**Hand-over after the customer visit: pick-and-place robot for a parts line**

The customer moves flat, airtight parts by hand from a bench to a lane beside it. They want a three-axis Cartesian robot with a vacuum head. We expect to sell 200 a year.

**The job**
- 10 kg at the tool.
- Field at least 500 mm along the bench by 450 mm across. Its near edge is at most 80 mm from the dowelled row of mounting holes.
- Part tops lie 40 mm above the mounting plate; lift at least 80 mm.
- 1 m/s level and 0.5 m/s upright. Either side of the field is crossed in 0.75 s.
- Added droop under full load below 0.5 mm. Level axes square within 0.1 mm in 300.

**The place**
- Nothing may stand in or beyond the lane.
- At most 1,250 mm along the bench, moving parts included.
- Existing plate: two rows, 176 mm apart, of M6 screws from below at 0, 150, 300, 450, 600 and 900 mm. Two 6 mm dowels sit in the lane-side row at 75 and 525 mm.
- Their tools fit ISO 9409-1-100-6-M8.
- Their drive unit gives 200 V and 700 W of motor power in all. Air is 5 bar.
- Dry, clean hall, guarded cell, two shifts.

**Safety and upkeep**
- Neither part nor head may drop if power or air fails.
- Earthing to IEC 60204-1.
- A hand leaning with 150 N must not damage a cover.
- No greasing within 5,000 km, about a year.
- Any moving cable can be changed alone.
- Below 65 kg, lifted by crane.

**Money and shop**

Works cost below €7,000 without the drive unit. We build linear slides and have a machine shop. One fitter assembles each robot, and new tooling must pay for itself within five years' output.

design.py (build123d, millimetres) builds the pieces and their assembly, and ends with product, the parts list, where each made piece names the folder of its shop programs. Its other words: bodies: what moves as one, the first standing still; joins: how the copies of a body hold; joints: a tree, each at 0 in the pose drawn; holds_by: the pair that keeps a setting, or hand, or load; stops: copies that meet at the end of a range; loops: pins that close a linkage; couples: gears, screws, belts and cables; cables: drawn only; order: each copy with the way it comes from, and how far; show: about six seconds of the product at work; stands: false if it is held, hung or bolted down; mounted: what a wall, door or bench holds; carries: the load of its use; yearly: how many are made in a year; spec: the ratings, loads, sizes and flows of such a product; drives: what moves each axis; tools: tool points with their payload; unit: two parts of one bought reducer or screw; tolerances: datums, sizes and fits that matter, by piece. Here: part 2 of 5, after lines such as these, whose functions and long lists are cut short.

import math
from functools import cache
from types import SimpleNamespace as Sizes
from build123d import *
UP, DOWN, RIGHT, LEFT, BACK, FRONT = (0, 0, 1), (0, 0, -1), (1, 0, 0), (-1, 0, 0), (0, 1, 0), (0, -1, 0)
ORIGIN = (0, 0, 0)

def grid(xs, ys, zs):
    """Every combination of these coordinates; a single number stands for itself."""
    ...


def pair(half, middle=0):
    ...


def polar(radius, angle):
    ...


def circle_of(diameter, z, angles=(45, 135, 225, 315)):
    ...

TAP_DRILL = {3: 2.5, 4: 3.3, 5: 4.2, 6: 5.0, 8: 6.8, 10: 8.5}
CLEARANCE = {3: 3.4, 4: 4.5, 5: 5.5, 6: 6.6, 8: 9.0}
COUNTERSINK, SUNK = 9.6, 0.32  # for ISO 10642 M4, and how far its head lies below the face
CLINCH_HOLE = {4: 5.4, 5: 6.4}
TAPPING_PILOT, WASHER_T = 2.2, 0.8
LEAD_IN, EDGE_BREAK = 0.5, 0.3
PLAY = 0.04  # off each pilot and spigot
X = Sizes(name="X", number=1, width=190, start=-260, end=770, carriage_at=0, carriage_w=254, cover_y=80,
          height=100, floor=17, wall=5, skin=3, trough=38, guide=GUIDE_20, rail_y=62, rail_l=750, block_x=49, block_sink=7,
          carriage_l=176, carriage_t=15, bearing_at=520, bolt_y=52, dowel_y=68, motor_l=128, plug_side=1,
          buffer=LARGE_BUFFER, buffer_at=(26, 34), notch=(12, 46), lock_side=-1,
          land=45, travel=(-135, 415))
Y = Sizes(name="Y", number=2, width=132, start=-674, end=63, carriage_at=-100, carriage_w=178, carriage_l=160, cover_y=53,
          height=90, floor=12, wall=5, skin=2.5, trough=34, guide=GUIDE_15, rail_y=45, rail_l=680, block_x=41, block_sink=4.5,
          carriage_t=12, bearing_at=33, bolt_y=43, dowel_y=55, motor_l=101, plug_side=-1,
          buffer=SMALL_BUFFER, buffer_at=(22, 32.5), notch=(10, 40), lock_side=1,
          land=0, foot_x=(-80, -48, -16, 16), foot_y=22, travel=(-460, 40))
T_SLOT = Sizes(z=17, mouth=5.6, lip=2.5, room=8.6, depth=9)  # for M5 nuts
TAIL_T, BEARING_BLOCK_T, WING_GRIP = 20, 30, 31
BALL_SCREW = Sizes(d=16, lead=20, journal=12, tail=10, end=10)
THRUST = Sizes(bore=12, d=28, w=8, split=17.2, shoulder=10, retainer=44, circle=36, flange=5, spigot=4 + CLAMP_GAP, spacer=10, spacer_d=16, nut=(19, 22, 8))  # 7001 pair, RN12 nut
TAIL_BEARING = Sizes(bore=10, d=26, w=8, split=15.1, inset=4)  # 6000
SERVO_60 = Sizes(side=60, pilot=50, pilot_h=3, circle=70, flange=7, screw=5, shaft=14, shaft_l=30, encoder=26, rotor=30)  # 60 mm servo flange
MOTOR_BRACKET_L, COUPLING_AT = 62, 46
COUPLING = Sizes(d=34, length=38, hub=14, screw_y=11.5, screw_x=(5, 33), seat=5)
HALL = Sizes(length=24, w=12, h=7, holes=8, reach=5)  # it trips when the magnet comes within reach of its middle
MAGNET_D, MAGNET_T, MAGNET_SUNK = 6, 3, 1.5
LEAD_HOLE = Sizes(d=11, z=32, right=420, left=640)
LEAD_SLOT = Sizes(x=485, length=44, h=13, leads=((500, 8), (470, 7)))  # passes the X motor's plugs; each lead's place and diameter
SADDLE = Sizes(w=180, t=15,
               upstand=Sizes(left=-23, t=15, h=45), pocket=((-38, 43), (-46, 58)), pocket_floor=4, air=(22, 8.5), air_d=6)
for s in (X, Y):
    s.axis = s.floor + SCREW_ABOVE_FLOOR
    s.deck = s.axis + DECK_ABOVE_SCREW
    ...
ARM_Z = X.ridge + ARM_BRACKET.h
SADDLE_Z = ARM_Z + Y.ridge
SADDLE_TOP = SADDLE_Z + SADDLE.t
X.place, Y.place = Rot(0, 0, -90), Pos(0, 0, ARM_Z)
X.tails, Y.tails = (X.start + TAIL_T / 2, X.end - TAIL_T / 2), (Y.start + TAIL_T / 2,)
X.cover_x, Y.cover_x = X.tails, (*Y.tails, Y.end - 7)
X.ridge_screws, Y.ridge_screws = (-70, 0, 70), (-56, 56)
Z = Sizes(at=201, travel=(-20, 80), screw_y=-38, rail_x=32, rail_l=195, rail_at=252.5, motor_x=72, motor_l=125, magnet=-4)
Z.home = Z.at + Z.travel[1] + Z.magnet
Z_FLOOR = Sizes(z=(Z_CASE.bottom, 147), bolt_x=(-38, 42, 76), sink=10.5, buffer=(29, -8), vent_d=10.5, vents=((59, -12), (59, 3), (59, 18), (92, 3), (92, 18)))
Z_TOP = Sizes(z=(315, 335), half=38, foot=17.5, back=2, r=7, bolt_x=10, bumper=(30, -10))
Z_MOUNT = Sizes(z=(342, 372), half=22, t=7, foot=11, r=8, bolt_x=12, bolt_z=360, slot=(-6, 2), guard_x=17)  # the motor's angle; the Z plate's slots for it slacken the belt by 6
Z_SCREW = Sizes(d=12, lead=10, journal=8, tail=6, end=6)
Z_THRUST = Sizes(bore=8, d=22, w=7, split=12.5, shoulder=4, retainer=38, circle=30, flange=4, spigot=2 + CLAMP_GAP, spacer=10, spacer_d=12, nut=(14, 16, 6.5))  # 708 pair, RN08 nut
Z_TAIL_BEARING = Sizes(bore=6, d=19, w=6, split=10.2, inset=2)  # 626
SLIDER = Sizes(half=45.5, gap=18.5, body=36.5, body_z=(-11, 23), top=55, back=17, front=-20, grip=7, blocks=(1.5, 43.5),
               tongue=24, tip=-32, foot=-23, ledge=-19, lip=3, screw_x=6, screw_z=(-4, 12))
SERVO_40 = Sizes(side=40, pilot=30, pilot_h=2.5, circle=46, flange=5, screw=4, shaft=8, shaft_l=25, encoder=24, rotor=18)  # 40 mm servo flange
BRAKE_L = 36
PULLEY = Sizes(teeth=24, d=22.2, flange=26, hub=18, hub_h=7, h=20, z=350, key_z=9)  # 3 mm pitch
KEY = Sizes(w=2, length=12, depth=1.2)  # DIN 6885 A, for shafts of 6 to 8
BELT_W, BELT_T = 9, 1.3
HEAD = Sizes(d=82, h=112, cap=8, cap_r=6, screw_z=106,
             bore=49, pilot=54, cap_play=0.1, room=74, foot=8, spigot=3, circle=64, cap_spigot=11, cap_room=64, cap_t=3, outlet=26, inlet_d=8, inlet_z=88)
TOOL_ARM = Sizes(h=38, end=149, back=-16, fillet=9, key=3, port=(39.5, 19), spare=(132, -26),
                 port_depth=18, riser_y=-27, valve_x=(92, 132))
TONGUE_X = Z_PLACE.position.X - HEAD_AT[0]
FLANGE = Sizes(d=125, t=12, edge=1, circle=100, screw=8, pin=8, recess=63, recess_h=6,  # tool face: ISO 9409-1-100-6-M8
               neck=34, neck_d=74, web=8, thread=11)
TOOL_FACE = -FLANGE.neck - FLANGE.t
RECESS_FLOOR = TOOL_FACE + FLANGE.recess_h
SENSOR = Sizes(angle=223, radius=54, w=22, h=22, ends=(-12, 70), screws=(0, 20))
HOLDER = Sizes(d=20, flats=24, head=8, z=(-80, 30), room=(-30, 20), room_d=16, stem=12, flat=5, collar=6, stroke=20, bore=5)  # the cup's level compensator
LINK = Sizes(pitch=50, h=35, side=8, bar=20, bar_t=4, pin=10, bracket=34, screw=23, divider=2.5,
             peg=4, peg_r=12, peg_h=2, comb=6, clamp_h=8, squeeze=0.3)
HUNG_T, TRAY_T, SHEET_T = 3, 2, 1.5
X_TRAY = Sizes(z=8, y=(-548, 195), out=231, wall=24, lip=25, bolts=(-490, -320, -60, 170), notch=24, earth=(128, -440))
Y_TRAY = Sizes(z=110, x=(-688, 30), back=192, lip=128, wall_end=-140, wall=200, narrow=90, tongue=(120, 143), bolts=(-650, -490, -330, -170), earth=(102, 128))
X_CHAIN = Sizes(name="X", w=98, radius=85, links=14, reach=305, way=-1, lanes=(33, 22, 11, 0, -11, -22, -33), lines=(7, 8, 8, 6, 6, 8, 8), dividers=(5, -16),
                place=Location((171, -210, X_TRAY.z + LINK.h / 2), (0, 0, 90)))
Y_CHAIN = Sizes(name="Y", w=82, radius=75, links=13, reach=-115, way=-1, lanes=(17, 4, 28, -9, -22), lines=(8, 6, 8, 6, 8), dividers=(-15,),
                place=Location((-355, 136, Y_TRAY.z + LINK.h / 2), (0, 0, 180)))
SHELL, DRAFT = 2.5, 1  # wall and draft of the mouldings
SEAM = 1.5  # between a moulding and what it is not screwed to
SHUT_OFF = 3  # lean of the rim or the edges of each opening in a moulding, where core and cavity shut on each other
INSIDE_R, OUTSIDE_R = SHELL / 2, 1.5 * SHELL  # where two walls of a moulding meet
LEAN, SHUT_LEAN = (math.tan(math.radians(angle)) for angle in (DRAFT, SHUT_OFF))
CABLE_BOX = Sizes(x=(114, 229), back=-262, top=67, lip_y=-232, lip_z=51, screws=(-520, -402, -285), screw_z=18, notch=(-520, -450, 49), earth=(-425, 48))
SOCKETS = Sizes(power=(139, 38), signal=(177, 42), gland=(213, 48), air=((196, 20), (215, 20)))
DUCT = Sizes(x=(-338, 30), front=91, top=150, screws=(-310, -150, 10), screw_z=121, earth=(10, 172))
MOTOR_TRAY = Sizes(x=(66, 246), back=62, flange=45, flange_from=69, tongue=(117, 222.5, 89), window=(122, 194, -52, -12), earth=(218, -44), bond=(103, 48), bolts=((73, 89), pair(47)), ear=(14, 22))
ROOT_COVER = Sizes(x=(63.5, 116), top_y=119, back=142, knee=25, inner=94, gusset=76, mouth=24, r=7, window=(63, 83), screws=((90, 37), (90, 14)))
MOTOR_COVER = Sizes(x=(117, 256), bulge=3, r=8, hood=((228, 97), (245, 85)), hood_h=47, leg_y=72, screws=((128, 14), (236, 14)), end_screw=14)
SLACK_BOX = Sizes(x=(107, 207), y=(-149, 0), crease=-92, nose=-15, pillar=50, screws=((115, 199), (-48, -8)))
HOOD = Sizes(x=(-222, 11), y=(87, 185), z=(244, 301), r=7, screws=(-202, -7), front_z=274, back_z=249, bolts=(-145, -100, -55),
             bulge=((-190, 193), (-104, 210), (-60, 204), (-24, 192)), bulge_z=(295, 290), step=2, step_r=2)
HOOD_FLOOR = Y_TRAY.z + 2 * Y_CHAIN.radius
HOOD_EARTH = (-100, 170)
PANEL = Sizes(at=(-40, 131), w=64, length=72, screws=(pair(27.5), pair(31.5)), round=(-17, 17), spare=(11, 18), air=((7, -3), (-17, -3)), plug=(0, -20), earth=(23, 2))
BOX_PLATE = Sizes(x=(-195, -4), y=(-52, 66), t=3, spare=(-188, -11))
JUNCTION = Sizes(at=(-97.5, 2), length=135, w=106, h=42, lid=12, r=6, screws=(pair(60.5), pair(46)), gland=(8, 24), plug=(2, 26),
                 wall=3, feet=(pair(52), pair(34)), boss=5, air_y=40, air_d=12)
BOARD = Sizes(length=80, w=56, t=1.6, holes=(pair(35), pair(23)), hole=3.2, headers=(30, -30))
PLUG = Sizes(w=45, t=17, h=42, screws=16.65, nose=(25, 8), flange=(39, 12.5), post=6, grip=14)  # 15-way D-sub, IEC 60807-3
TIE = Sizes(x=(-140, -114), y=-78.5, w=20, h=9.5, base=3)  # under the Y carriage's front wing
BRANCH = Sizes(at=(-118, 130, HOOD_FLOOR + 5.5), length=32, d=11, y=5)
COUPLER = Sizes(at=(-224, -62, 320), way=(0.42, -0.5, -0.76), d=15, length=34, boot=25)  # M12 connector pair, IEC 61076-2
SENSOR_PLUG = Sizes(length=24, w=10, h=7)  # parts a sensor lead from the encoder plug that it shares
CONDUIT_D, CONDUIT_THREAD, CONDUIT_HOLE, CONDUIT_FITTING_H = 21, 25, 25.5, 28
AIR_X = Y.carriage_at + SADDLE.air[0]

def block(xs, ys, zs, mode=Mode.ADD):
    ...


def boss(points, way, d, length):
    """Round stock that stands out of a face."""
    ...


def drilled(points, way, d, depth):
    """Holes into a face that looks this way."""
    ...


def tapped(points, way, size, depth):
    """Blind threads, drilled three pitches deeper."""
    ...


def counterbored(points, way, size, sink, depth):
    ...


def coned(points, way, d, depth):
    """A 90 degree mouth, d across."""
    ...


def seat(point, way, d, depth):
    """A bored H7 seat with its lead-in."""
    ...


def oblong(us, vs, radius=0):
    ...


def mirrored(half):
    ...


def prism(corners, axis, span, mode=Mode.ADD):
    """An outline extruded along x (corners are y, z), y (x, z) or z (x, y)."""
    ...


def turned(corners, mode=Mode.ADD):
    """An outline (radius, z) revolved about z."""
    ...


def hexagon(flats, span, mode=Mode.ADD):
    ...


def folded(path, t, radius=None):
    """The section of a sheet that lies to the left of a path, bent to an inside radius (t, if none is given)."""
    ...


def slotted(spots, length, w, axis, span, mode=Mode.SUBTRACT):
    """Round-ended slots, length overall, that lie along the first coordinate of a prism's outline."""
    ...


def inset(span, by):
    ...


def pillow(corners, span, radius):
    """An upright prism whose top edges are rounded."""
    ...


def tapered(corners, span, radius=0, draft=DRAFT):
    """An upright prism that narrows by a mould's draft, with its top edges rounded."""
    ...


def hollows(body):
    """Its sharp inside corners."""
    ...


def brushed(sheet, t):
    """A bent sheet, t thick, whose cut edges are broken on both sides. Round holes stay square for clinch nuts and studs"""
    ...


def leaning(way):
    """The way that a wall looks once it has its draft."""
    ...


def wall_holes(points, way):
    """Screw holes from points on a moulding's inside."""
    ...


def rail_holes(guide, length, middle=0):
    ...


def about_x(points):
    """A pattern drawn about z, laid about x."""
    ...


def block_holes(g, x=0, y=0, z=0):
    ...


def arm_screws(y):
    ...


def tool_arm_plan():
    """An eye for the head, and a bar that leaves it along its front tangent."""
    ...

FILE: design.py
def make_tool_arm():
    a, r = TOOL_ARM, HEAD.d / 2
    with BuildPart() as part:
        extrude(tool_arm_plan(), amount=a.h)
        seat((0, 0, a.h), UP, HEAD.pilot, a.h)  # centres the body and the flange
        coned([ORIGIN], DOWN, HEAD.pilot + 2 * LEAD_IN, LEAD_IN)
        drilled(circle_of(HEAD.circle, a.h), UP, CLEARANCE[5], a.h)
        keyway = mirrored([(SLIDER.tongue / 2, -a.key), (SLIDER.tongue / 2, -LEAD_IN), (SLIDER.tongue / 2 + LEAD_IN, 0)])
        prism([(TONGUE_X + x, a.back + y) for x, y in keyway], "z", (0, a.h), Mode.SUBTRACT)  # for the slider's tongue
        counterbored(arm_screws(-r), FRONT, 5, 6, r + a.back)
        tapped(grid(a.valve_x, -r, a.h / 2), FRONT, 4, 10)
        tapped([(*a.spare, a.h)], UP, 5, 7.5)
        drilled([(a.port[0], -r, a.port[1])], FRONT, 10, 9.5)  # vacuum passage from the filter to the top
        drilled([(a.port[0], -r, a.port[1])], FRONT, TAP_DRILL[10], a.port_depth)
        drilled([(a.port[0], a.riser_y, a.h)], UP, 5, 7)
        drilled([(a.port[0], a.riser_y, a.h)], UP, TAP_DRILL[5], a.h - a.port[1])
    return part.part


HEAD_WALL = (HEAD.d - HEAD.room) // 2
INLET_WAY = Vector(TOOL_ARM.port[0], TOOL_ARM.riser_y).normalized()
HEAD_INLET = INLET_WAY * HEAD.d / 2 + Vector(0, 0, HEAD.inlet_z - TOOL_ARM.h)


def make_head_body():
    """Houses the top of the cup's holder, with its non-return valve, vacuum switch and release valve."""
    h, spigot = HEAD, (HEAD.pilot - PLAY) / 2
    with BuildPart() as part:
        turned([(h.bore / 2, -h.spigot), (spigot - LEAD_IN, -h.spigot), (spigot, LEAD_IN - h.spigot), (spigot, 0), (h.d / 2, 0), (h.d / 2, h.h),
                (h.room / 2 + LEAD_IN, h.h), (h.room / 2, h.h - LEAD_IN), (h.room / 2, h.foot), (h.bore / 2, h.foot)])
        drilled(circle_of(h.circle, 0), DOWN, CLEARANCE[5], h.foot)
        drilled([HEAD_INLET], INLET_WAY, h.inlet_d, 5)  # for the vacuum tube
        for y, way in ((-h.d / 2, FRONT), (h.d / 2, BACK)):
            drilled([(0, y, h.screw_z)], way, CLEARANCE[4], 5)
            coned([(0, y, h.screw_z)], way, COUNTERSINK, 2.8)
    return part.part


def make_head_cap():
    h, spigot = HEAD, (HEAD.room - HEAD.cap_play) / 2
    with BuildPart() as part:
        turned([(CONDUIT_HOLE / 2, h.cap - h.cap_t), (h.cap_room / 2, h.cap - h.cap_t), (h.cap_room / 2, -h.cap_spigot), (spigot - LEAD_IN, -h.cap_spigot),
                (spigot, LEAD_IN - h.cap_spigot), (spigot, 0), (h.d / 2, 0), (h.d / 2, h.cap, h.cap_r), (CONDUIT_HOLE / 2, h.cap)])
        drilled([(h.outlet, 0, h.cap)], UP, LEAD_HOLE.d, h.cap_t)
        for y, way in ((-h.room / 2, FRONT), (h.room / 2, BACK)):
            drilled([(0, y, h.screw_z - h.h)], way, 4, 6)
    return part.part


def tool_face_pin(z):
    return circle_of(FLANGE.circle, z, [90])


def sensor_screws(z):
    return [tuple(Vector(SENSOR.radius, y, z).rotate(Axis.Z, SENSOR.angle)) for y in SENSOR.screws]


def make_tool_flange():
    """Its neck keeps it under the Y carriage at the top of the stroke."""
    f, h, spigot, rim, hole, web = FLANGE, HEAD, (HEAD.pilot - PLAY) / 2, FLANGE.d / 2, (HOLDER.d + 0.5) / 2, RECESS_FLOOR + FLANGE.web
    with BuildPart() as part:
        turned([(hole, RECESS_FLOOR), (f.recess / 2, RECESS_FLOOR), (f.recess / 2, TOOL_FACE + LEAD_IN), (f.recess / 2 + LEAD_IN, TOOL_FACE),
                (rim - f.edge, TOOL_FACE), (rim, TOOL_FACE + f.edge), (rim, -f.neck - f.edge), (rim - f.edge, -f.neck), (f.neck_d / 2, -f.neck), (f.neck_d / 2, 0),
                (spigot, 0), (spigot, h.spigot - LEAD_IN), (spigot - LEAD_IN, h.spigot), (h.bore / 2, h.spigot), (h.bore / 2, web), (hole, web)])
        tapped(circle_of(h.circle, 0), UP, 5, f.thread)
        drilled(circle_of(f.circle, TOOL_FACE, range(0, 360, 60)), DOWN, f.screw, f.t)
        drilled(tool_face_pin(TOOL_FACE), DOWN, f.pin, f.t)  # one H7 pin hole, so that a tool fits one way only
        drilled(sensor_screws(TOOL_FACE), DOWN, 4, f.t)
    return part.part


# ---- Trays, boxes and covers
def bracket_screws(chain, moving, z):
    """Where an end bracket of a chain is screwed down."""
    x = chain.reach - LINK.screw if moving else -LINK.screw
    return [(p.X, p.Y, z) for p in ((chain.place * Pos(x, y)).position for y in pair(chain.w / 2 - 16))]


def x_tray_sheet():
    """Carries the X chain; its near end stands up as the socket panel."""
    y, t, side = X_TRAY.y[0], TRAY_T, X.width / 2
    under = X_TRAY.z - t
    with BuildPart() as part:
        prism(folded([(side, X_TRAY.wall), (side, under), (X_TRAY.out, under), (X_TRAY.out, X_TRAY.lip)], t), "y", (y + 3 * t, X_TRAY.y[1]))
        prism(folded([(y, CABLE_BOX.top - 3.5), (y, under), (y + 10 * t, under)], t), "x", inset(CABLE_BOX.x, 2.5))
        drilled(grid(side, X_TRAY.bolts, T_SLOT.z), LEFT, CLEARANCE[5], t)
        for bolt in X_TRAY.bolts:  # notches in the lip let a straight driver through
            block((X_TRAY.out - 3 * t, X_TRAY.out), pair(X_TRAY.notch / 2, bolt), (under, X_TRAY.lip), Mode.SUBTRACT)
        drilled(grid(X_TRAY.out, CABLE_BOX.screws, CABLE_BOX.screw_z), RIGHT, CLEARANCE[4], t)
        drilled(bracket_screws(X_CHAIN, False, X_TRAY.z), UP, CLINCH_HOLE[5], t)
        drilled([(*X_TRAY.earth, X_TRAY.z)], UP, CLINCH_HOLE[4], t)
        for (x, z), d in ((SOCKETS.power, 28), (SOCKETS.signal, 25), (SOCKETS.gland, 12), *((spot, 12) for spot in SOCKETS.air)):
            drilled([(x, y, z)], FRONT, d + 0.5, t)
    return part.part


def make_x_tray():
    return brushed(x_tray_sheet(), TRAY_T)


def box_notch(grow=0):
    near, far, top = CABLE_BOX.notch
    return [(near - grow, X_TRAY.z), (far + grow, X_TRAY.z), (far + grow, top + grow, 6 + grow), (near - grow, top + grow, 6 + grow)]


def cable_box_sheet():
    b, t = CABLE_BOX, SHEET_T
    with BuildPart() as part:
        prism(folded([(b.x[1], X_TRAY.z + 2.5), (b.x[1], b.top), (b.x[0], b.top), (b.x[0], X_TRAY.z)], t), "y", (X_TRAY.y[0], b.back - 3 * t))
        prism(folded([(b.lip_y, b.lip_z), (b.back, b.lip_z), (b.back, b.top), (b.back - 10 * t, b.top)], t), "x", inset(b.x, 4))
        prism(box_notch(), "x", (b.x[0], b.x[0] + t), Mode.SUBTRACT)
        drilled(grid(b.x[1], b.screws, b.screw_z), RIGHT, CLINCH_HOLE[4], t)
        drilled([(b.x[0], *b.earth)], LEFT, 4, t)  # for its flush earth stud
    return part.part


def make_cable_box():
    return brushed(cable_box_sheet(), SHEET_T)


def y_tray_sheet():
    """Hangs from the Y base's T-slot, and narrows where it passes the arm bracket."""
    y, t, side = Y_TRAY, HUNG_T, Y.width / 2
    with BuildPart() as part:
        prism(folded([(side, y.wall), (side, y.z - t), (y.narrow + 10, y.z - t)], t), "x", (y.x[0], y.wall_end))
        prism(folded([(y.narrow, y.z - t), (y.back, y.z - t), (y.back, y.lip)], t), "x", y.x)
        prism([(y.x[1], y.narrow), (y.tongue[0], y.narrow, 3), (*y.tongue, 6), (y.x[1], y.tongue[1])], "z", (y.z - t, y.z))  # the root cover's floor
        drilled(grid(y.bolts, side, ARM_Z + T_SLOT.z), FRONT, CLEARANCE[5], t)
        drilled(grid(DUCT.screws, y.back, DUCT.screw_z), BACK, CLEARANCE[4], t)
        drilled(bracket_screws(Y_CHAIN, False, y.z), UP, CLINCH_HOLE[5], t)
        drilled([(*y.earth, y.z)], UP, CLINCH_HOLE[4], t)
    return part.part


def make_y_tray():
    return brushed(y_tray_sheet(), HUNG_T)


def duct_sheet():
    d, t, back = DUCT, SHEET_T, Y_TRAY.back - HUNG_T
    with BuildPart() as part:
        prism(folded([(back, Y_TRAY.z + HUNG_T + 0.5), (back, d.top), (d.front, d.top), (d.front, Y_TRAY.z)], t), "x", (d.x[0], d.x[1] - 3 * t))
        prism(folded([(d.x[1], Y_TRAY.z + 0.5), (d.x[1], d.top), (d.x[1] - 10 * t, d.top)], t), "y", (ROOT_COVER.back + SEAM, back - 4))
        drilled(grid(d.screws, back, d.screw_z), BACK, CLINCH_HOLE[4], t)
        drilled([(*d.earth, d.top)], UP, 4, t)  # for its flush earth stud
    return part.part


def make_duct():
    return brushed(duct_sheet(), SHEET_T)


def front_screws(cover, deck=0):
    """Where a cover's front wall meets the motor tray's flange."""
    return [(x, SHELL - Y.width / 2 + z * LEAN, deck + z) for x, z in cover.screws]


def end_wall(z):
    """The x of the motor cover's inside, in the middle of its end."""
    return MOTOR_COVER.x[1] + MOTOR_COVER.bulge - SHELL - z * LEAN


def end_screw(deck=0):
    return [(end_wall(MOTOR_COVER.end_screw), 0, deck + MOTOR_COVER.end_screw)]


def tray_window(by=0):
    return oblong(inset(MOTOR_TRAY.window[:2], by), inset(MOTOR_TRAY.window[2:], by), 8 - by)


def make_motor_tray():
    """The floor under the Y motor, with a tongue that drags the X chain; z = 0 is the arm bracket's deck"""
    m, t, front, (ear_w, ear_h) = MOTOR_TRAY, HUNG_T, SHELL - Y.width / 2, MOTOR_TRAY.ear
    with BuildPart() as part:
        prism(folded([(front + m.flange * LEAN, m.flange), (front, 0), (m.back, 0)], t), "x", (m.flange_from, m.x[1]))
        block((m.x[0], m.flange_from), (front + 2.5 * t, m.back), (0, t))
        prism(folded([(m.x[1], 0), (end_wall(0), 0), (end_wall(ear_h), ear_h)], t), "y", pair(ear_w / 2))
        prism([(m.tongue[0], 0), (m.tongue[1], 0), (m.tongue[1], m.tongue[2], 3), (m.tongue[0], m.tongue[2], 12)], "z", (0, t))
        prism(tray_window(), "z", (0, t), Mode.SUBTRACT)
        drilled(grid(*m.bolts, t), UP, CLEARANCE[5], t)
        drilled(grid(*SLACK_BOX.screws, t), UP, CLEARANCE[3], t)
        drilled(bracket_screws(X_CHAIN, True, t), UP, CLINCH_HOLE[5], t)
        drilled(front_screws(ROOT_COVER) + front_screws(MOTOR_COVER), leaning(FRONT), CLINCH_HOLE[4], t + 1)
        drilled([(*m.earth, t), (*m.bond, t)], UP, CLINCH_HOLE[4], t)
        drilled(end_screw(), leaning(RIGHT), CLINCH_HOLE[4], t + 1)
    return part.part


ROOT_FLOOR = Y_TRAY.z + SEAM - ARM_Z


def root_cover_hull(by=0):
    c, floor, half, top = ROOT_COVER, ROOT_FLOOR, Y.width / 2 - by, Y.height - by
    (left, right), back, roof = inset(c.x, by), c.back - by, DUCT.top - SHEET_T - SEAM - ARM_Z - by
    mouth, inner, high = c.mouth - by, c.inner + by, roof - floor
    with BuildPart() as part:
        prism([(floor * LEAN - half, floor), (top * LEAN - half, top, c.r - by), (c.top_y - by * 0.7, top, 12 - by),
               (back - (c.knee - floor) * LEAN, c.knee, 40 - by), (back, floor)], "x", inset(c.x, -5))
        prism([(left + floor * LEAN, floor), (left + top * LEAN, top), (right - top * SHUT_LEAN, top), (right - floor * SHUT_LEAN, floor)], "y", pair(c.back + 5), Mode.INTERSECT)
        fillet([e for e in part.faces().sort_by(Axis.X)[-1].edges() if e.center().Z > floor + 1], 5 - by)
        prism([(inner, floor), (inner + high * LEAN, roof, OUTSIDE_R - by), (back - high * LEAN, roof), (back, floor)], "x", (mouth, left + 10))  # its mouth in the duct
        prism([(mouth, floor), (mouth + high * SHUT_LEAN, roof), (mouth, roof)], "y", (inner, back), Mode.SUBTRACT)
        fillet(hollows(part.part), INSIDE_R + by)
        fillet(part.faces().sort_by(Axis.Z)[-1].edges().sort_by(Axis.X)[0], OUTSIDE_R - by)
    return part.part


def root_cover_openings():
    """The room under its front for the arm bracket, and the window toward the Y slide"""
    c, front, (wide, high) = ROOT_COVER, -Y.width / 2 - 15, ROOT_COVER.window
    xs = inset(c.x, -15)
    with BuildPart() as part:
        prism([(front, ROOT_FLOOR), (c.inner - 2, ROOT_FLOOR), (c.gusset, 0), (front, 0)], "x", xs)
        prism(mirrored([(wide, 0), (wide - high * SHUT_LEAN, high, 4)]), "x", (xs[0], sum(xs) / 2))
        add(tapered(oblong(xs, (front, c.back)), (ROOT_FLOOR, Y.height), draft=SHUT_OFF), mode=Mode.INTERSECT)
    return part.part


def root_cover_moulding():
    c, half, flange = ROOT_COVER, Y.width / 2, MOTOR_TRAY.flange + 2
    with BuildPart() as part:
        add(root_cover_hull())
        add(root_cover_hull(SHELL), mode=Mode.SUBTRACT)
        add(root_cover_openings(), mode=Mode.SUBTRACT)
        prism(mirrored([(half - SHELL, 0), (half - SHELL - flange * LEAN, flange), (half - 7, flange + 4), (half - 8, c.window[1], 4)]), "x", (sum(c.x) / 2, c.x[1] + 5), Mode.SUBTRACT)
    return part.part


def make_root_cover():
    """Covers the Y coupling, and leads the lines back and down into the duct."""
    with BuildPart() as part:
        add(root_cover_moulding())
        wall_holes(front_screws(ROOT_COVER), leaning(FRONT))
    return part.part


def motor_cover_hull(by=0):
    c, half = MOTOR_COVER, Y.width / 2 - by
    (x0, x1), (mouth, corner) = inset(c.x, by), c.hood
    lip, far_x, far_y = mouth[1] + by, 2 * mouth[0] - corner[0] - by, 2 * mouth[1] - corner[1] - 0.6 * by
    with BuildPart() as part:
        with BuildSketch() as plan:
            with BuildLine():
                Polyline((x1, half), (x0 - 12, half), (x0 - 12, -half), (x1, -half))
                ThreePointArc((x1, -half), (x1 + c.bulge, 0), (x1, half))
            make_face()
            fillet(plan.vertices().group_by(Axis.X)[-1], c.r + 3 - by)
        extrude(amount=Y.height - by, taper=DRAFT)
        fillet([e for e in part.edges().group_by(Axis.Z)[-1] if e.center().X > x0], c.r - by)
        add(tapered([(x0, half - 10), (corner[0] - by, half - 10), (corner[0] - by, corner[1] - 0.6 * by, 5 - by), (far_x, far_y), (x0, far_y)], (0, c.hood_h - by), OUTSIDE_R - by))
        fillet(hollows(part.part), INSIDE_R + by)
        prism([(lip, 0), (lip - Y.height * SHUT_LEAN, Y.height), (Y.width, Y.height), (Y.width, 0)], "x", inset(c.x, -5), Mode.SUBTRACT)  # the low hood's open back
    return part.part


def motor_cover_openings():
    """Its open end, which follows the root cover's side, and the way through in front of the low hood's left wall."""
    c, x0 = MOTOR_COVER, MOTOR_COVER.x[0]
    with BuildPart() as part:
        add(tapered(oblong((x0 - 30, x0), pair(c.leg_y)), (0, Y.height + 5), draft=SHUT_OFF))
        add(tapered(oblong(pair(10, x0), (0, c.leg_y)), (0, c.hood_h - 2 * SHELL), draft=SHUT_OFF))
        add(tapered(oblong(pair(10, x0), (0, c.hood[0][1] + 10)), (0, HUNG_T), draft=SHUT_OFF))  # that wall stands on the tray's tongue
    return part.part


def motor_cover_moulding():
    with BuildPart() as part:
        add(motor_cover_hull())
        add(motor_cover_hull(SHELL), mode=Mode.SUBTRACT)
        add(motor_cover_openings(), mode=Mode.SUBTRACT)
    return part.part


def make_motor_cover():
    """Covers the Y motor; a low hood at its back covers the X chain's end."""
    with BuildPart() as part:
        add(motor_cover_moulding())
        wall_holes(front_screws(MOTOR_COVER), leaning(FRONT))
        wall_holes(end_screw(), leaning(RIGHT))
    return part.part


SLACK_FLOOR = -SHELL - SLACK_BOX.pillar


def slack_box_hull(by=0):
    b = SLACK_BOX
    with BuildPart() as part:
        add(tapered(oblong(inset(b.x, by), inset(b.y, by), 6 - by), (SLACK_FLOOR, 5)))
        prism([(b.y[1] + 5, -by), (b.crease, -by, 10), (b.y[0], b.nose - by), (b.y[0], SLACK_FLOOR - 5), (b.y[1] + 5, SLACK_FLOOR - 5)], "x", inset(b.x, -5), Mode.INTERSECT)
        fillet([e for e in part.edges() if e.bounding_box().min.Z > SLACK_FLOOR + 1 and not (abs(e.center().Y - b.crease) < 3 and e.length > 10)], 3.5 - by)
        if not by:  # a collar that lines the motor tray's window
            add(tapered(tray_window(0.8), (0, HUNG_T + 1)))
    return part.part


def make_slack_box():
    """Hangs under the motor tray and holds the spare length of the Y motor's leads."""
    with BuildPart() as part:
        add(slack_box_hull())
        add(slack_box_hull(SHELL), mode=Mode.SUBTRACT)
        add(tapered(tray_window(2.8), (-SHELL, HUNG_T + 1)), mode=Mode.SUBTRACT)
        drilled(grid(*SLACK_BOX.screws, 0), UP, CLEARANCE[3], SHELL)
    return part.part


def make_slack_floor():
    """Shuts the slack box from below"""
    with BuildPart() as part:
        prism(oblong(SLACK_BOX.x, SLACK_BOX.y, 6), "z", (0, SHEET_T))
        drilled(grid(*SLACK_BOX.screws, SHEET_T), UP, CLEARANCE[3], SHEET_T)
    return part.part


def hood_walls(z):
    """The y of the hood's inside, at its front and at its back."""
    return inset(HOOD.y, SHELL + (z - HOOD.z[0]) * LEAN)


HOOD_FRONT_SCREWS = grid(HOOD.screws, hood_walls(HOOD.front_z)[0], HOOD.front_z)
HOOD_BACK_SCREWS = grid(HOOD.screws, hood_walls(HOOD.back_z)[1], HOOD.back_z)


def make_hood_tray():
    """Screwed to the saddle's back; drags the Y chain and carries the hood"""
    h, t, under, saddle = HOOD, TRAY_T, HOOD_FLOOR - TRAY_T, pair(Y.carriage_l / 2, Y.carriage_at)
    front, xs, lip, middle = hood_walls(under)[0], inset(h.x, h.r + 2), h.z[0] - 2, SADDLE.w / 2 + 3 * t
    with BuildPart() as part:
        prism(folded([(hood_walls(lip)[1], lip), (hood_walls(HOOD_FLOOR)[1], HOOD_FLOOR), (middle, HOOD_FLOOR)], t), "x", xs)
        block((h.x[0] - 3, xs[0]), (middle, hood_walls(under)[1] - 3 * t), (under, HOOD_FLOOR))  # a tongue through the hood's mouth
        prism(folded([(SADDLE.w / 2, SADDLE_TOP), (SADDLE.w / 2, under), (middle, under)], t), "x", saddle)
        for ear in ((xs[0], saddle[0] - 3), (saddle[1] + 3, xs[1])):
            prism(folded([(hood_walls(SADDLE_TOP)[0], SADDLE_TOP), (front, under), (middle, under)], t), "x", ear)
        drilled(grid(h.bolts, SADDLE.w / 2, SADDLE_Z + SADDLE.t / 2), FRONT, CLEARANCE[5], t)
        prism(oblong(pair(SADDLE.air_d + 2, AIR_X), (SADDLE_Z, SADDLE_TOP + 5), 3), "y", pair(t, SADDLE.w / 2), Mode.SUBTRACT)  # keeps its edge off the air tube
        drilled(HOOD_FRONT_SCREWS, leaning(FRONT), CLINCH_HOLE[4], t + 1)
        drilled(HOOD_BACK_SCREWS, leaning(BACK), CLINCH_HOLE[4], t + 1)
        drilled([(*HOOD_EARTH, HOOD_FLOOR)], UP, CLINCH_HOLE[4], t)
        drilled(bracket_screws(Y_CHAIN, True, HOOD_FLOOR), UP, CLINCH_HOLE[5], t)
    return part.part


def on_panel(spots, z):
    return [(PANEL.at[0] + p[0], PANEL.at[1] + p[1], z) for p in spots]


def hood_bulge(by=0):
    """Its roof steps down at the ridge."""
    h, (left, ridge, flank, right) = HOOD, HOOD.bulge
    (high, lower), (brow, foot), root = (z - by for z in h.bulge_z), pair(h.step / 2, ridge[0] - 0.7 * by), right[1] - 18
    with BuildPart() as part:
        add(tapered([(left[0] + by, root), (left[0] + by, left[1] - 0.8 * by, 5 - by), (ridge[0], ridge[1] - by, 50),
                     (flank[0], flank[1] - by, 100), (right[0] - 0.6 * by, right[1] - 0.9 * by, 5 - by), (right[0] + 15 - 1.3 * by, root)], (h.z[0], h.z[1])))
        prism([(h.x[0], h.z[0]), (h.x[0], high), (brow, high, h.step_r + SHELL - by), (foot, lower, h.step_r + by), (h.x[1], lower), (h.x[1], h.z[0])],
              "y", (root, ridge[1]), Mode.INTERSECT)
        fillet(part.faces().sort_by(Axis.Z)[-1].edges().sort_by(Axis.X)[0], OUTSIDE_R - by)
    return part.part


def hood_hull(by=0):
    h, (low, top) = HOOD, HOOD.z
    with BuildPart() as part:
        add(tapered(oblong(inset(h.x, by), inset(h.y, by), h.r - by), (low, top - by), 4 - by))
        add(hood_bulge(by))
        fillet(hollows(part.part), INSIDE_R + by / 2)
    return part.part


def hood_openings():
    """The chain's mouth, and the notch over the saddle."""
    h, (low, top), notch = HOOD, HOOD.z, SADDLE_TOP + SEAM
    with BuildPart() as part:
        add(tapered(oblong(pair(2 * h.r, h.x[0]), inset(h.y, SHELL + 0.5)), (low, top - 4.5), INSIDE_R, SHUT_OFF))
        add(tapered(oblong(pair(Y.carriage_l / 2 + 1 + (notch - low) * SHUT_LEAN, Y.carriage_at), pair(10, h.y[0])), (low, notch), INSIDE_R, SHUT_OFF))
    return part.part


def hood_moulding():
    top = HOOD.z[1]
    with BuildPart() as part:
        add(hood_hull())
        add(hood_hull(SHELL), mode=Mode.SUBTRACT)
        add(hood_openings(), mode=Mode.SUBTRACT)
        prism(oblong(pair(PANEL.w / 2 - 2, PANEL.at[0]), pair(PANEL.length / 2 - 8, PANEL.at[1]), 4), "z", (top - SHELL, top), Mode.SUBTRACT)
        with Locations(*on_panel(grid(*PANEL.screws, 0), top)):  # screw bosses
            Cone(2.8, 3, 10, align=(Align.CENTER, Align.CENTER, Align.MAX))
            Cone(TAPPING_PILOT / 2, TAPPING_PILOT / 2 + 0.1, 10, align=(Align.CENTER, Align.CENTER, Align.MAX), mode=Mode.SUBTRACT)
    return part.part


def make_hood():
    """Covers the Y chain's end; the bulge at its back gives the lines room to turn up to the panel."""
    with BuildPart() as part:
        add(hood_moulding())
        wall_holes(HOOD_FRONT_SCREWS, leaning(FRONT))
        wall_holes(HOOD_BACK_SCREWS, leaning(BACK))
    return part.part


def make_panel():
    p, t = PANEL, SHEET_T
    with BuildPart() as part:
        prism(oblong(pair(p.w / 2), pair(p.length / 2), 4), "z", (0, t))
        drilled(grid(*p.screws, t) + grid(pair(PLUG.screws, p.plug[0]), p.plug[1], t), UP, CLEARANCE[3], t)
        drilled([(*p.round, t), (*p.spare, t)], UP, 16.5, t)
        drilled([(*spot, t) for spot in p.air], UP, 12.5, t)
        drilled([(*p.earth, t)], UP, 4, t)  # for its flush earth stud
        prism(oblong(pair(PLUG.nose[0] / 2 + 0.5, p.plug[0]), pair(PLUG.nose[1] / 2 + 0.5, p.plug[1]), 1), "z", (0, t), Mode.SUBTRACT)
    return part.part


def make_box_plate():
    """Origin under the middle of the junction box."""
    p, (x, y) = BOX_PLATE, JUNCTION.at
    with BuildPart() as part:
        prism(oblong([v - x for v in p.x], [v - y for v in p.y], 4), "z", (0, p.t))
        drilled([*grid(*JUNCTION.feet, p.t), (p.spare[0] - x, p.spare[1] - y, p.t)], UP, CLEARANCE[4], p.t)
        drilled([(AIR_X - x, JUNCTION.air_y, p.t)], UP, JUNCTION.air_d, p.t)
    return part.part


def make_board():
    """Fuses the head's 24 V, drives its valves and passes its sensor and vacuum switch on"""
    with BuildPart() as part:
        block(pair(BOARD.length / 2), pair(BOARD.w / 2), (0, BOARD.t))
        drilled(grid(*BOARD.holes, BOARD.t), UP, BOARD.hole, BOARD.t)
    return part.part


# ---- Bought drive parts
def rail_section(g, gap=0):
    half, h, waist = g.rail_w / 2 + gap, g.rail_h, g.rail_w / 8
    return mirrored([(half, -gap), (half, 0.35 * h), (half - waist, 0.5 * h), (half - waist, 0.62 * h), (half, 0.77 * h), (half, h - 1), (half - 1, h + gap)])


def rail(g, length):
    with BuildPart() as part:
        prism(rail_section(g), "x", pair(length / 2))
        drilled(grid(rail_holes(g, length), 0, g.rail_h), UP, CLEARANCE[g.rail_screw], g.rail_h)
        drilled(grid(rail_holes(g, length), 0, g.rail_h), UP, g.sink_d, g.sink)
    return part.part


def guide_block(g):
    """A steel body between two end caps. The larger sizes carry an oil cartridge, and need no greasing for 10,000 km."""
    ends = (-g.length / 2, g.length / 2 + g.oiler)
    with BuildPart() as part:
        block(pair(g.steel / 2), pair(g.w / 2), (g.gap, g.h))
        prism(oblong(pair(g.w / 2 - 0.5), (g.gap, g.h - 0.6), 1.5), "x", pair(g.length / 2))
        if g.oiler:
            prism(oblong(pair(g.w / 2 - 1.5), (g.gap, g.h - 1.5), 3), "x", (g.length / 2, ends[1]))
        prism(rail_section(g, 0.03), "x", ends, Mode.SUBTRACT)
        drilled(block_holes(g, z=g.h), UP, g.screw, g.thread)
    return part.part


def shaft(steps):
    """A stepped shaft along z: (diameter, from, to)."""
    turned([(0, steps[0][1]), *[(d / 2, z) for d, *zs in steps for z in zs], (0, steps[-1][2])])


def ball_screw(s):
    """Along z, from the inner face of the bearing block. The ball tracks of all three screws are left off"""
    b, tail = BALL_SCREW, s.start + TAIL_T - TAIL_BEARING.inset - s.bearing_at
    clip = tail - TAIL_BEARING.w
    with BuildPart() as part:
        shaft([(b.tail, clip - 4, clip - 0.95), (7, clip - 0.95, clip), (b.tail, clip, tail), (13, tail, tail + 3), (b.d, tail + 3, THRUST.shoulder),
               (b.journal, THRUST.shoulder, COUPLING_AT - 1), (b.end, COUPLING_AT - 1, COUPLING_AT + COUPLING.hub)])
        chamfer(part.edges().group_by(Axis.Z)[0] + part.edges().group_by(Axis.Z)[-1], LEAD_IN)
    return part.part


def key_seat(bore, along, axis):
    """A closed keyway for a pulley: in the +y side of a shaft along z, or in the -z side of one along x."""
    plane = {"z": Plane((0, bore / 2 - KEY.depth, along), UP, BACK), "x": Plane((along, 0, KEY.depth - bore / 2), RIGHT, DOWN)}[axis]
    with BuildSketch(plane) as sketch:
        SlotOverall(KEY.length, KEY.w)
    extrude(sketch.sketch, amount=KEY.w, mode=Mode.SUBTRACT)


def make_z_ball_screw():
    """Above the locknut's thread it steps down to a keyed end, over which the nut passes."""
    b, tail, shoulder = Z_SCREW, Z_FLOOR.z[1] - Z_TAIL_BEARING.inset, Z_TOP.z[0] + Z_THRUST.shoulder
    clip = tail - Z_TAIL_BEARING.w
    with BuildPart() as part:
        shaft([(b.tail, clip - 3, clip - 0.75), (4, clip - 0.75, clip), (b.tail, clip, tail), (9, tail, tail + 3), (b.d, tail + 3, shoulder),
               (b.journal, shoulder, PULLEY.z), (b.end, PULLEY.z, PULLEY.z + PULLEY.h - 2)])
        chamfer(part.edges().group_by(Axis.Z)[0] + part.edges().group_by(Axis.Z)[-1], LEAD_IN)
        key_seat(b.end, PULLEY.z + PULLEY.key_z, "z")
    return part.part


def make_key():
    """It lies on z = 0, along x."""
    with BuildPart() as part:
        slotted([(0, 0)], KEY.length, KEY.w, "z", (0, KEY.w), Mode.ADD)
    return part.part


def ball_nut(n, screw):
    """The flange stands on z = 0, with its flats toward x; the larger size carries an oil cartridge."""
    with BuildPart() as part:
        boss([ORIGIN], UP, n.flange, n.flange_t)
        block(pair(n.flats / 2), pair(n.flange), (0, n.flange_t), Mode.INTERSECT)
        boss([ORIGIN], DOWN, n.d - PLAY, n.length - n.flange_t)
        chamfer(part.edges().group_by(Axis.Z)[0], LEAD_IN)
        if n.oiler:
            boss([(0, 0, n.flange_t - n.length)], DOWN, n.d - 2, n.oiler)
        drilled([(0, 0, n.flange_t)], UP, screw.d + 0.1, n.length + n.oiler)
        drilled(circle_of(n.circle, n.flange_t, n.angles), UP, CLEARANCE[n.screw], n.flange_t)
    return part.part


def inner_ring(b):
    with BuildPart() as part:
        turned(oblong((b.bore / 2, b.split / 2), (0, b.w)))
    return part.part


def outer_ring(b):
    with BuildPart() as part:
        boss([ORIGIN], UP, b.d, b.w)
        chamfer(part.edges().filter_by(GeomType.CIRCLE), 0.3)
        drilled([ORIGIN], DOWN, b.split + 0.6, b.w)
    return part.part


def locknut(b):
    """A square bearing nut; its set screw presses a brass pad on to the thread."""
    flats, corners, high = b.nut
    with BuildPart() as part:
        boss([ORIGIN], UP, corners, high)
        block(pair(flats / 2), pair(flats / 2), (0, high), Mode.INTERSECT)
        drilled([ORIGIN], DOWN, b.bore, high)
        prism([(y, z + high - 2.5) for y, z in (polar(0.9, 60 * k) for k in range(6))], "x", (-flats / 2, 1.5 - flats / 2), Mode.SUBTRACT)
    return part.part


def make_coupling():
    """Two slit clamp hubs and a middle ring, joined by disc packs; along x."""
    c = COUPLING
    with BuildPart() as part:
        boss([ORIGIN, (c.length - c.hub, 0, 0)], RIGHT, c.d, c.hub)
        boss([(c.hub, 0, 0)], RIGHT, c.d - 5, c.length - 2 * c.hub)
        boss([(c.hub + 2, 0, 0)], RIGHT, c.d, c.length - 2 * c.hub - 4)
        drilled([ORIGIN], LEFT, BALL_SCREW.end, c.hub)
        drilled([(c.hub, 0, 0)], LEFT, SERVO_60.shaft + 2, c.length - 2 * c.hub)
        drilled([(c.length, 0, 0)], RIGHT, SERVO_60.shaft, c.hub)
        for xs in ((0, c.hub), (c.length - c.hub, c.length)):
            block(xs, (0, c.d), pair(0.5), Mode.SUBTRACT)
        drilled(grid(c.screw_x, c.screw_y, c.d), UP, 7.4, c.d - c.seat)
        drilled(grid(c.screw_x, c.screw_y, c.seat), UP, CLEARANCE[4], c.seat)
        drilled(grid(c.screw_x, c.screw_y, 0), UP, 4, c.d)
    return part.part


def motor_section(m):
    """A square case whose corners are cut back for the flange screws."""
    half, notch = m.side / 2, polar(m.circle / 2, 45)[0] - m.screw
    quarter = [(half, notch, 1), (notch, notch, m.screw - 0.5), (notch, half, 1)]
    return [(u * a - v * b, u * b + v * a, r) for a, b in ((1, 0), (0, 1), (-1, 0), (0, -1)) for u, v, r in quarter]


def motor_plug(m, x, side):
    """A keyed plug on the case's side."""
    block(pair(8, x), (side * (m.side / 2 - 3), side * (m.side / 2 + 12)), pair(6, m.side / 2 - 18))


def motor_stator(m, length, side):
    """Along x: the flange's face is x = 0 and the shaft points to -x."""
    with BuildPart() as part:
        prism(oblong(pair(m.side / 2), pair(m.side / 2), 3), "x", (0, m.flange))
        prism(motor_section(m), "x", (m.flange, length))
        boss([ORIGIN], LEFT, m.pilot - PLAY, m.pilot_h)
        motor_plug(m, length - 14, side)
        drilled(about_x(circle_of(m.circle, 0)), LEFT, CLEARANCE[m.screw], m.flange)
        drilled([(length, 0, 0)], RIGHT, m.shaft + 0.1, length + m.pilot_h)
        drilled([(length - 9, 0, 0)], RIGHT, m.rotor + 1, length - 20)
    return part.part

def motor_rotor(m, length, tail):
    """Shaft and magnet drum; the shaft's tail runs on into brake and encoder."""
    with BuildPart() as part:
        boss([(-m.shaft_l, 0, 0)], RIGHT, m.shaft, m.shaft_l + length + tail)
        chamfer(part.edges().group_by(Axis.X)[0], LEAD_IN)
        boss([(11.2, 0, 0)], RIGHT, m.rotor, length - 20.4)
        if m is SERVO_40:
            key_seat(m.shaft, Z_MOUNT.z[0] - PULLEY.z - PULLEY.key_z, "x")
    return part.part


def encoder(m, side):
    with BuildPart() as part:
        boss([ORIGIN], RIGHT, m.side - 4, m.encoder)
        fillet(part.edges().group_by(Axis.X)[-1], 3)
        motor_plug(m, m.encoder / 2 - 1, side)
        drilled([ORIGIN], LEFT, m.shaft + 0.2, m.encoder / 2)
    return part.part


def make_z_brake():
    with BuildPart() as part:
        prism(motor_section(SERVO_40), "x", (0, BRAKE_L))
        drilled([ORIGIN], LEFT, SERVO_40.shaft + 0.2, BRAKE_L)
    return part.part


def pulley(bore):
    p = PULLEY
    with BuildPart() as part:
        with BuildSketch(Plane.XY.offset(p.hub_h + 1)):
            Circle(p.d / 2)
            with PolarLocations(p.d / 2 - 0.3, p.teeth):
                Circle(0.9, mode=Mode.SUBTRACT)
        extrude(amount=p.h - p.hub_h - 2)
        boss([(0, 0, p.hub_h), (0, 0, p.h - 1)], UP, p.flange, 1)
        boss([ORIGIN], UP, p.hub, p.hub_h)
        drilled([ORIGIN], DOWN, bore, p.h)
        block(pair(KEY.w / 2), (0, bore / 2 + KEY.w - KEY.depth + 0.2), (0, p.h), Mode.SUBTRACT)
        drilled([(0, -p.hub / 2, p.hub_h / 2)], FRONT, 3, p.hub / 2)
    return part.part


def make_belt():
    """Its 72 teeth are left off"""
    with BuildPart() as part:
        with BuildSketch():
            SlotCenterToCenter(Z.motor_x, PULLEY.d + 2 * BELT_T)
            SlotCenterToCenter(Z.motor_x, PULLEY.d, mode=Mode.SUBTRACT)
        extrude(amount=BELT_W)
    return part.part


def buffer(b):
    with BuildPart() as part:
        boss([ORIGIN], UP, b.d, b.length)
        fillet(part.edges().group_by(Axis.Z)[-1], 2)
        boss([ORIGIN], DOWN, b.stud, b.stud_l)
    return part.part


def hall_sensor():
    with BuildPart() as part:
        prism(oblong(pair(HALL.length / 2), pair(HALL.w / 2), 1.5), "z", (0, HALL.h))
        counterbored(grid(pair(HALL.holes), 0, HALL.h), UP, 3, 3, HALL.h)
    return part.part


def make_magnet():
    with BuildPart() as part:
        boss([ORIGIN], UP, MAGNET_D, MAGNET_T)
    return part.part


# ---- Energy chains
def most_bend(chain):
    return 2 * math.degrees(math.asin(LINK.pitch / 2 / chain.radius))


def link_fork(chain, reach, pivots=False):
    """The outer cheeks, with eyes at the origin. A curved groove in each lets the next peg swing from straight to the chain's radius and no further, unless the fork pivots."""
    w, r, cheek, groove_w = chain.w, LINK.h / 2, LINK.side / 2 - 0.2, LINK.peg + 0.4
    for ys, groove in (((-w / 2, cheek - w / 2), cheek - LINK.peg_h - w / 2), ((w / 2 - cheek, w / 2), w / 2 - cheek)):
        boss([(0, ys[0], 0)], BACK, LINK.h, cheek)
        block((0, reach), ys, pair(r))
        drilled([(0, ys[1], 0)], BACK, LINK.pin + 0.2, cheek)
        with BuildSketch(Plane.XZ.offset(-groove)) as sketch:
            if pivots:
                Circle(LINK.peg_r + groove_w / 2)
                Circle(LINK.peg_r - groove_w / 2, mode=Mode.SUBTRACT)
            else:
                with BuildLine():
                    swing = CenterArc((0, 0), LINK.peg_r, 0, -most_bend(chain))
                SlotArc(swing, groove_w)
        extrude(sketch.sketch, amount=LINK.peg_h, dir=BACK, mode=Mode.SUBTRACT)


def link_tongue(w, x, reach):
    """The inner cheeks, with pins at x and a stop peg ahead of each."""
    for side, way in ((-1, FRONT), (1, BACK)):
        inner = side * (w / 2 - LINK.side)
        boss([(x, inner, 0)], way, LINK.h, LINK.side / 2)
        block((x - reach, x), (inner, inner + side * LINK.side / 2), pair(LINK.h / 2))
        boss([(x, inner, 0)], way, LINK.pin, LINK.side)
        boss([(x + LINK.peg_r, inner, 0)], way, LINK.peg, LINK.side / 2 + LINK.peg_h)


def chain_link(chain):
    """Two stepped side plates, joined above and below by a bar that is widest in the middle, with dividers between. A bar is prised open at its slots to lay the lines in."""
    w, r, middle = chain.w, LINK.h / 2, LINK.pitch / 2
    reach, inner, bar = r + 0.5, chain.w / 2 - LINK.side, LINK.bar / 2
    with BuildPart() as part:
        link_fork(chain, reach)
        link_tongue(w, LINK.pitch, reach)
        for ys in ((-w / 2, -inner), (inner, w / 2)):
            block((reach, LINK.pitch - reach), ys, pair(r))
        plan = mirrored([(bar - 3, -inner), (bar, 3 - inner), (bar, -12), (bar + 2, -7), (bar + 2, 7), (bar, 12), (bar, inner - 3), (bar - 3, inner)])
        for zs in ((-r, LINK.bar_t - r), (r - LINK.bar_t, r)):
            prism([(middle + x, y) for x, y in plan], "z", zs)
        for y in pair(inner - 2):
            block(pair(4, middle), pair(1, y), pair(r), Mode.SUBTRACT)
        for y in chain.dividers:
            block(pair(bar - 2, middle), pair(LINK.divider / 2, y), pair(r - LINK.bar_t))
    return part.part


def clamp_screws(chain, z):
    return grid(LINK.comb / 2 - LINK.bracket, pair((chain.w - LINK.side) / 2), z)


def line_seats(chain):
    """Half of each seat lies in an end bracket's comb and half in its clamp; together they squeeze the line."""
    for y, d in zip(chain.lanes, chain.lines):
        drilled([(-LINK.bracket, y, 0)], LEFT, d - LINK.squeeze, LINK.comb)


def chain_bracket(chain, moving):
    """An end link with a foot, and an open comb into which the lines are laid; the pin is the origin, and the foot lies toward -x."""
    w, r, comb = chain.w, LINK.h / 2, LINK.comb - LINK.bracket
    with BuildPart() as part:
        if moving:
            link_fork(chain, -r - 0.5, pivots=True)
        else:
            link_tongue(w, 0, r + 0.5)
        block((-LINK.bracket, -r - 0.5), pair(w / 2), pair(r))
        block((comb, -r - 0.5), pair(w / 2 - LINK.side), (LINK.bar_t - r, r), Mode.SUBTRACT)
        block((-LINK.bracket, comb), pair(w / 2), (0, r), Mode.SUBTRACT)
        line_seats(chain)
        drilled(clamp_screws(chain, 0), UP, 3, 10)
        drilled(grid(-LINK.screw, pair(w / 2 - 16), -r), DOWN, CLEARANCE[5], LINK.bar_t)
    return part.part


def chain_clamp(chain):
    """The strain relief's upper half, in its bracket's frame"""
    with BuildPart() as part:
        block((-LINK.bracket, LINK.comb - LINK.bracket), pair(chain.w / 2), (0, LINK.clamp_h))
        line_seats(chain)
        drilled(clamp_screws(chain, LINK.clamp_h), UP, CLEARANCE[3], LINK.clamp_h)
    return part.part


def chain_ends(chain):
    return chain.place, chain.place * Pos(chain.reach, 0, 2 * chain.radius)


def chain_pins(chain, travel=0):
    """Each pin's x and z in the chain's frame, with its slide moved by travel."""
    radius, end = chain.radius, chain.reach + chain.way * travel

    def on_path(run, loop):
        turn = min(max((run - loop) / radius, 0), math.pi)
        return min(run, loop) + radius * math.sin(turn) - max(run - loop - math.pi * radius, 0), radius * (1 - math.cos(turn))

    loop = (chain.links * LINK.pitch + end - math.pi * radius) / 2
    for _ in range(8):
        run, pins = 0, [(0, 0)]
        for _ in range(chain.links):
            run += LINK.pitch
            for _ in range(5):
                run += LINK.pitch - math.dist(pins[-1], on_path(run, loop))
            pins.append(on_path(run, loop))
        loop += (end - pins[-1][0]) / 2
    return pins


def chain_slopes(chain, travel=0):
    pins = chain_pins(chain, travel)
    return [math.degrees(math.atan2(abs(b[1] - a[1]), b[0] - a[0])) for a, b in zip(pins, pins[1:])]


def chain_bends(chain, travel=0):
    slopes = chain_slopes(chain, travel)
    return [b - a for a, b in zip([0] + slopes, slopes)]


def link_places(chain):
    return [chain.place * Location((x, 0, z), (0, -slope, 0)) for (x, z), slope in zip(chain_pins(chain), chain_slopes(chain))]


# ---- Bought boxes, plugs and fittings. A panel's outer face is z = 0.
def make_junction_box():
    j, xs, ys = JUNCTION, pair(JUNCTION.length / 2), pair(JUNCTION.w / 2)
    with BuildPart() as part:
        prism(oblong(xs, ys, j.r), "z", (0, j.h))
        prism(oblong(inset(xs, j.wall), inset(ys, j.wall), j.r - j.wall), "z", (j.wall, j.h), Mode.SUBTRACT)
        boss(grid(*j.screws, 0), UP, 11, j.h)
        drilled(grid(*j.screws, j.h), UP, 4, 12)
        boss(grid(*BOARD.holes, j.wall), UP, 7, j.boss)
        drilled(grid(*BOARD.holes, j.wall + j.boss), UP, 3, 6)
        drilled(grid(*j.feet, j.wall), UP, CLEARANCE[4], j.wall)
        drilled([(AIR_X - j.at[0], j.air_y, j.wall)], UP, j.air_d, j.wall)
        drilled([(xs[0], *j.gland)], LEFT, 20.5, j.wall)
        block((xs[1] - j.wall, xs[1]), pair(PLUG.nose[0] / 2 + 0.5, j.plug[0]), pair(PLUG.nose[1] / 2 + 0.5, j.plug[1]), Mode.SUBTRACT)
        drilled(grid(xs[1], pair(PLUG.screws, j.plug[0]), j.plug[1]), RIGHT, CLEARANCE[3], j.wall)
    return part.part


def make_junction_lid():
    j, xs, ys = JUNCTION, pair(JUNCTION.length / 2), pair(JUNCTION.w / 2)
    with BuildPart() as part:
        add(pillow(oblong(xs, ys, j.r), (0, j.lid), 2))
        prism(oblong(inset(xs, j.wall), inset(ys, j.wall), j.r - j.wall), "z", (0, j.lid - j.wall), Mode.SUBTRACT)
        boss(grid(*j.screws, 0), UP, 11, j.lid - j.wall)
        counterbored(grid(*j.screws, j.lid), UP, 4, 4, j.lid)
    return part.part


def make_user_socket():
    """Its flange lies behind the panel, on z = 0."""
    with BuildPart() as part:
        prism(oblong(*(pair(size / 2) for size in PLUG.flange), 2), "z", (-3, 0))
        prism(oblong(pair(PLUG.nose[0] / 2), pair(PLUG.nose[1] / 2), 2), "z", (-8, 10))
        drilled(grid(pair(PLUG.screws), 0, 0), UP, 3, 3)
    return part.part


def make_user_plug():
    p = PLUG
    with BuildPart() as part:
        add(pillow(oblong(pair(p.w / 2), pair(p.t / 2), 3), (0, p.h), 2.5))
        boss([(0, 0, p.h)], UP, 13, 3)
        for y in pair(p.t / 2):
            block(pair(11), pair(0.6, y), (16, 32), Mode.SUBTRACT)
        prism(oblong(*(pair(size / 2 + 0.1) for size in p.nose), 2), "z", (0, 9), Mode.SUBTRACT)
        drilled(grid(pair(p.screws), 0, 0), DOWN, 5.8, p.post)
        drilled(grid(pair(p.screws), 0, p.h), UP, 5.8, p.h - p.grip)
        drilled(grid(pair(p.screws), 0, p.h), UP, CLEARANCE[3], p.h)
    return part.part


def make_jack_post():
    """Holds the socket to its panel, and takes the plug's screw"""
    with BuildPart() as part:
        hexagon(4.75, (0, PLUG.post))
        boss([ORIGIN], DOWN, 3, 6)
        drilled([(0, 0, PLUG.post)], UP, 3, PLUG.post - 1)
    return part.part


def fitting(thread, tail, flats, d, length, bore=0, cup=0, ribs=0):
    """A threaded panel fitting: tail, hexagon and barrel, with a way through it or a cup with pins for a plug."""
    with BuildPart() as part:
        boss([ORIGIN], UP, d, length)
        fillet(part.edges().group_by(Axis.Z)[-1], 1 if cup else min(d / 8, (d - bore) / 3))
        if ribs:
            drilled(circle_of(d + 1.5, length, [360 * k / ribs for k in range(ribs)]), UP, 3.5, length - 9)
            turned(oblong((d / 2 - 2.5, d), (5, 9)), Mode.SUBTRACT)
        hexagon(flats, (0, 3.5))
        boss([ORIGIN], DOWN, thread, tail)
        if bore:
            drilled([(0, 0, length)], UP, bore, length + tail)
        if cup:
            drilled([(0, 0, length)], UP, d - 5, cup)
            boss(circle_of(d / 2, length - cup, range(0, 360, 45)), UP, 2, cup - 3)
            block(pair(1), (d / 2 - 4, d / 2 - 2), (length - cup, length - 1))
    return part.part


def make_z_plug():
    """Its coupling ring screws on to the socket."""
    bore = FITTINGS["Z socket"]["d"] / 2
    with BuildPart() as part:
        turned([(0, 10), (bore, 10), (bore, 0), (9.5, 0), (9.5, 14, 1), (8, 15), (8, 26, 2), (5.5, 32), (0, 32)])
    return part.part


def grommet(wall, hole=LEAD_HOLE.d):
    """Its lip springs out behind the wall."""
    r = hole / 2
    with BuildPart() as part:
        turned([(r - 1, -wall - 2), (r - 0.4, -wall - 2), (r + 0.5, -wall), (r, -wall), (r, 0), (r + 1.5, 0), (r + 1.5, 2, 1), (r - 1, 2)])
    return part.part


def make_split_grommet():
    """Slit from each hole to its rim, it is wrapped round the X motor's leads once their plugs are through; in the X slide's frame"""
    g, side, z = LEAD_SLOT, X.width / 2, LEAD_HOLE.z
    with BuildPart() as part:
        for grow, ys in ((3, (side, side + 2)), (0, (side - X.wall, side)), (1, (side - X.wall - 1, side - X.wall))):
            slotted([(g.x, z)], g.length + grow, g.h + grow, "y", ys, Mode.ADD)
        for x, d in g.leads:
            drilled([(x, side + 2, z)], BACK, d, X.wall + 3)
            block(pair(0.2, x), (side - X.wall - 1, side + 2), (z, z + g.h), Mode.SUBTRACT)
    return part.part


def make_edge_trim():
    """Lines the cable box's notch"""
    x = CABLE_BOX.x[0]
    with BuildPart() as part:
        prism(box_notch(4), "x", (x - 1, x + SHEET_T + 1))
        prism(box_notch(4), "x", (x, x + SHEET_T), Mode.SUBTRACT)
        prism(box_notch(), "x", (x, x + SHEET_T))
        prism(box_notch(-1.5), "x", (x - 1, x + SHEET_T + 1), Mode.SUBTRACT)
    return part.part


def make_tie_mount():
    """A screwed base with its cable tie"""
    t = TIE
    with BuildPart() as part:
        prism(oblong((-7, 12), pair(t.w / 2), 2), "z", (-t.base, 0))
        prism(oblong(pair(t.w / 2), (-t.base - t.h - 1.2, 0), 2), "x", (6, 9.6))
        prism(oblong(pair(t.w / 2 - 1.2), (-t.base - t.h, -t.base), 0.8), "x", (6, 9.6), Mode.SUBTRACT)
        drilled([ORIGIN], UP, CLEARANCE[4], t.base)
        coned([(0, 0, -t.base)], DOWN, COUNTERSINK, 2.8)
    return part.part


def make_air_branch():
    """One tube in at -x, and two out"""
    b = BRANCH
    with BuildPart() as part:
        boss([ORIGIN], LEFT, b.d, b.length / 2)
        boss(grid(0, pair(b.y), 0), RIGHT, b.d, b.length / 2)
        drilled([(-b.length / 2, 0, 0)], LEFT, 6, b.length / 2 + 2)
        for y, d in zip(pair(b.y), (4, 6)):
            drilled([(b.length / 2, y, 0)], RIGHT, d, b.length / 2 - 1)
        block((1, 4), pair(b.y), pair(1.5), Mode.SUBTRACT)
    return part.part


def line_coupler():
    """The screwed rings of an M12 connector pair, about the origin; its moulded boots belong to the cables."""
    end, r = COUPLER.length / 2, COUPLER.d / 2
    with BuildPart() as part:
        turned([(0, -end), (r - 1, -end), (r, 1 - end), (r, -1), (r - 0.5, 0), (r, 1), (r, end - 1), (r - 1, end), (0, end)])
    return part.part


def make_head_plug():
    """A latched six-way connector pair on the head's cable, along y."""
    with BuildPart() as part:
        prism(oblong(pair(8), pair(5.5), 1.5), "y", pair(16))
        prism(oblong(pair(9), pair(6.5), 1.5), "y", (-4, 6))
        block(pair(2.5), (-9, 8), (5, 8.5))
    return part.part


def make_sensor_plug():
    """A latched four-way connector pair on a sensor lead, along x."""
    p = SENSOR_PLUG
    with BuildPart() as part:
        prism(oblong(pair(p.w / 2), pair(p.h / 2), 1), "x", pair(p.length / 2))
        block((-7, 6), pair(2), (p.h / 2 - 1, p.h / 2 + 1.5))
    return part.part
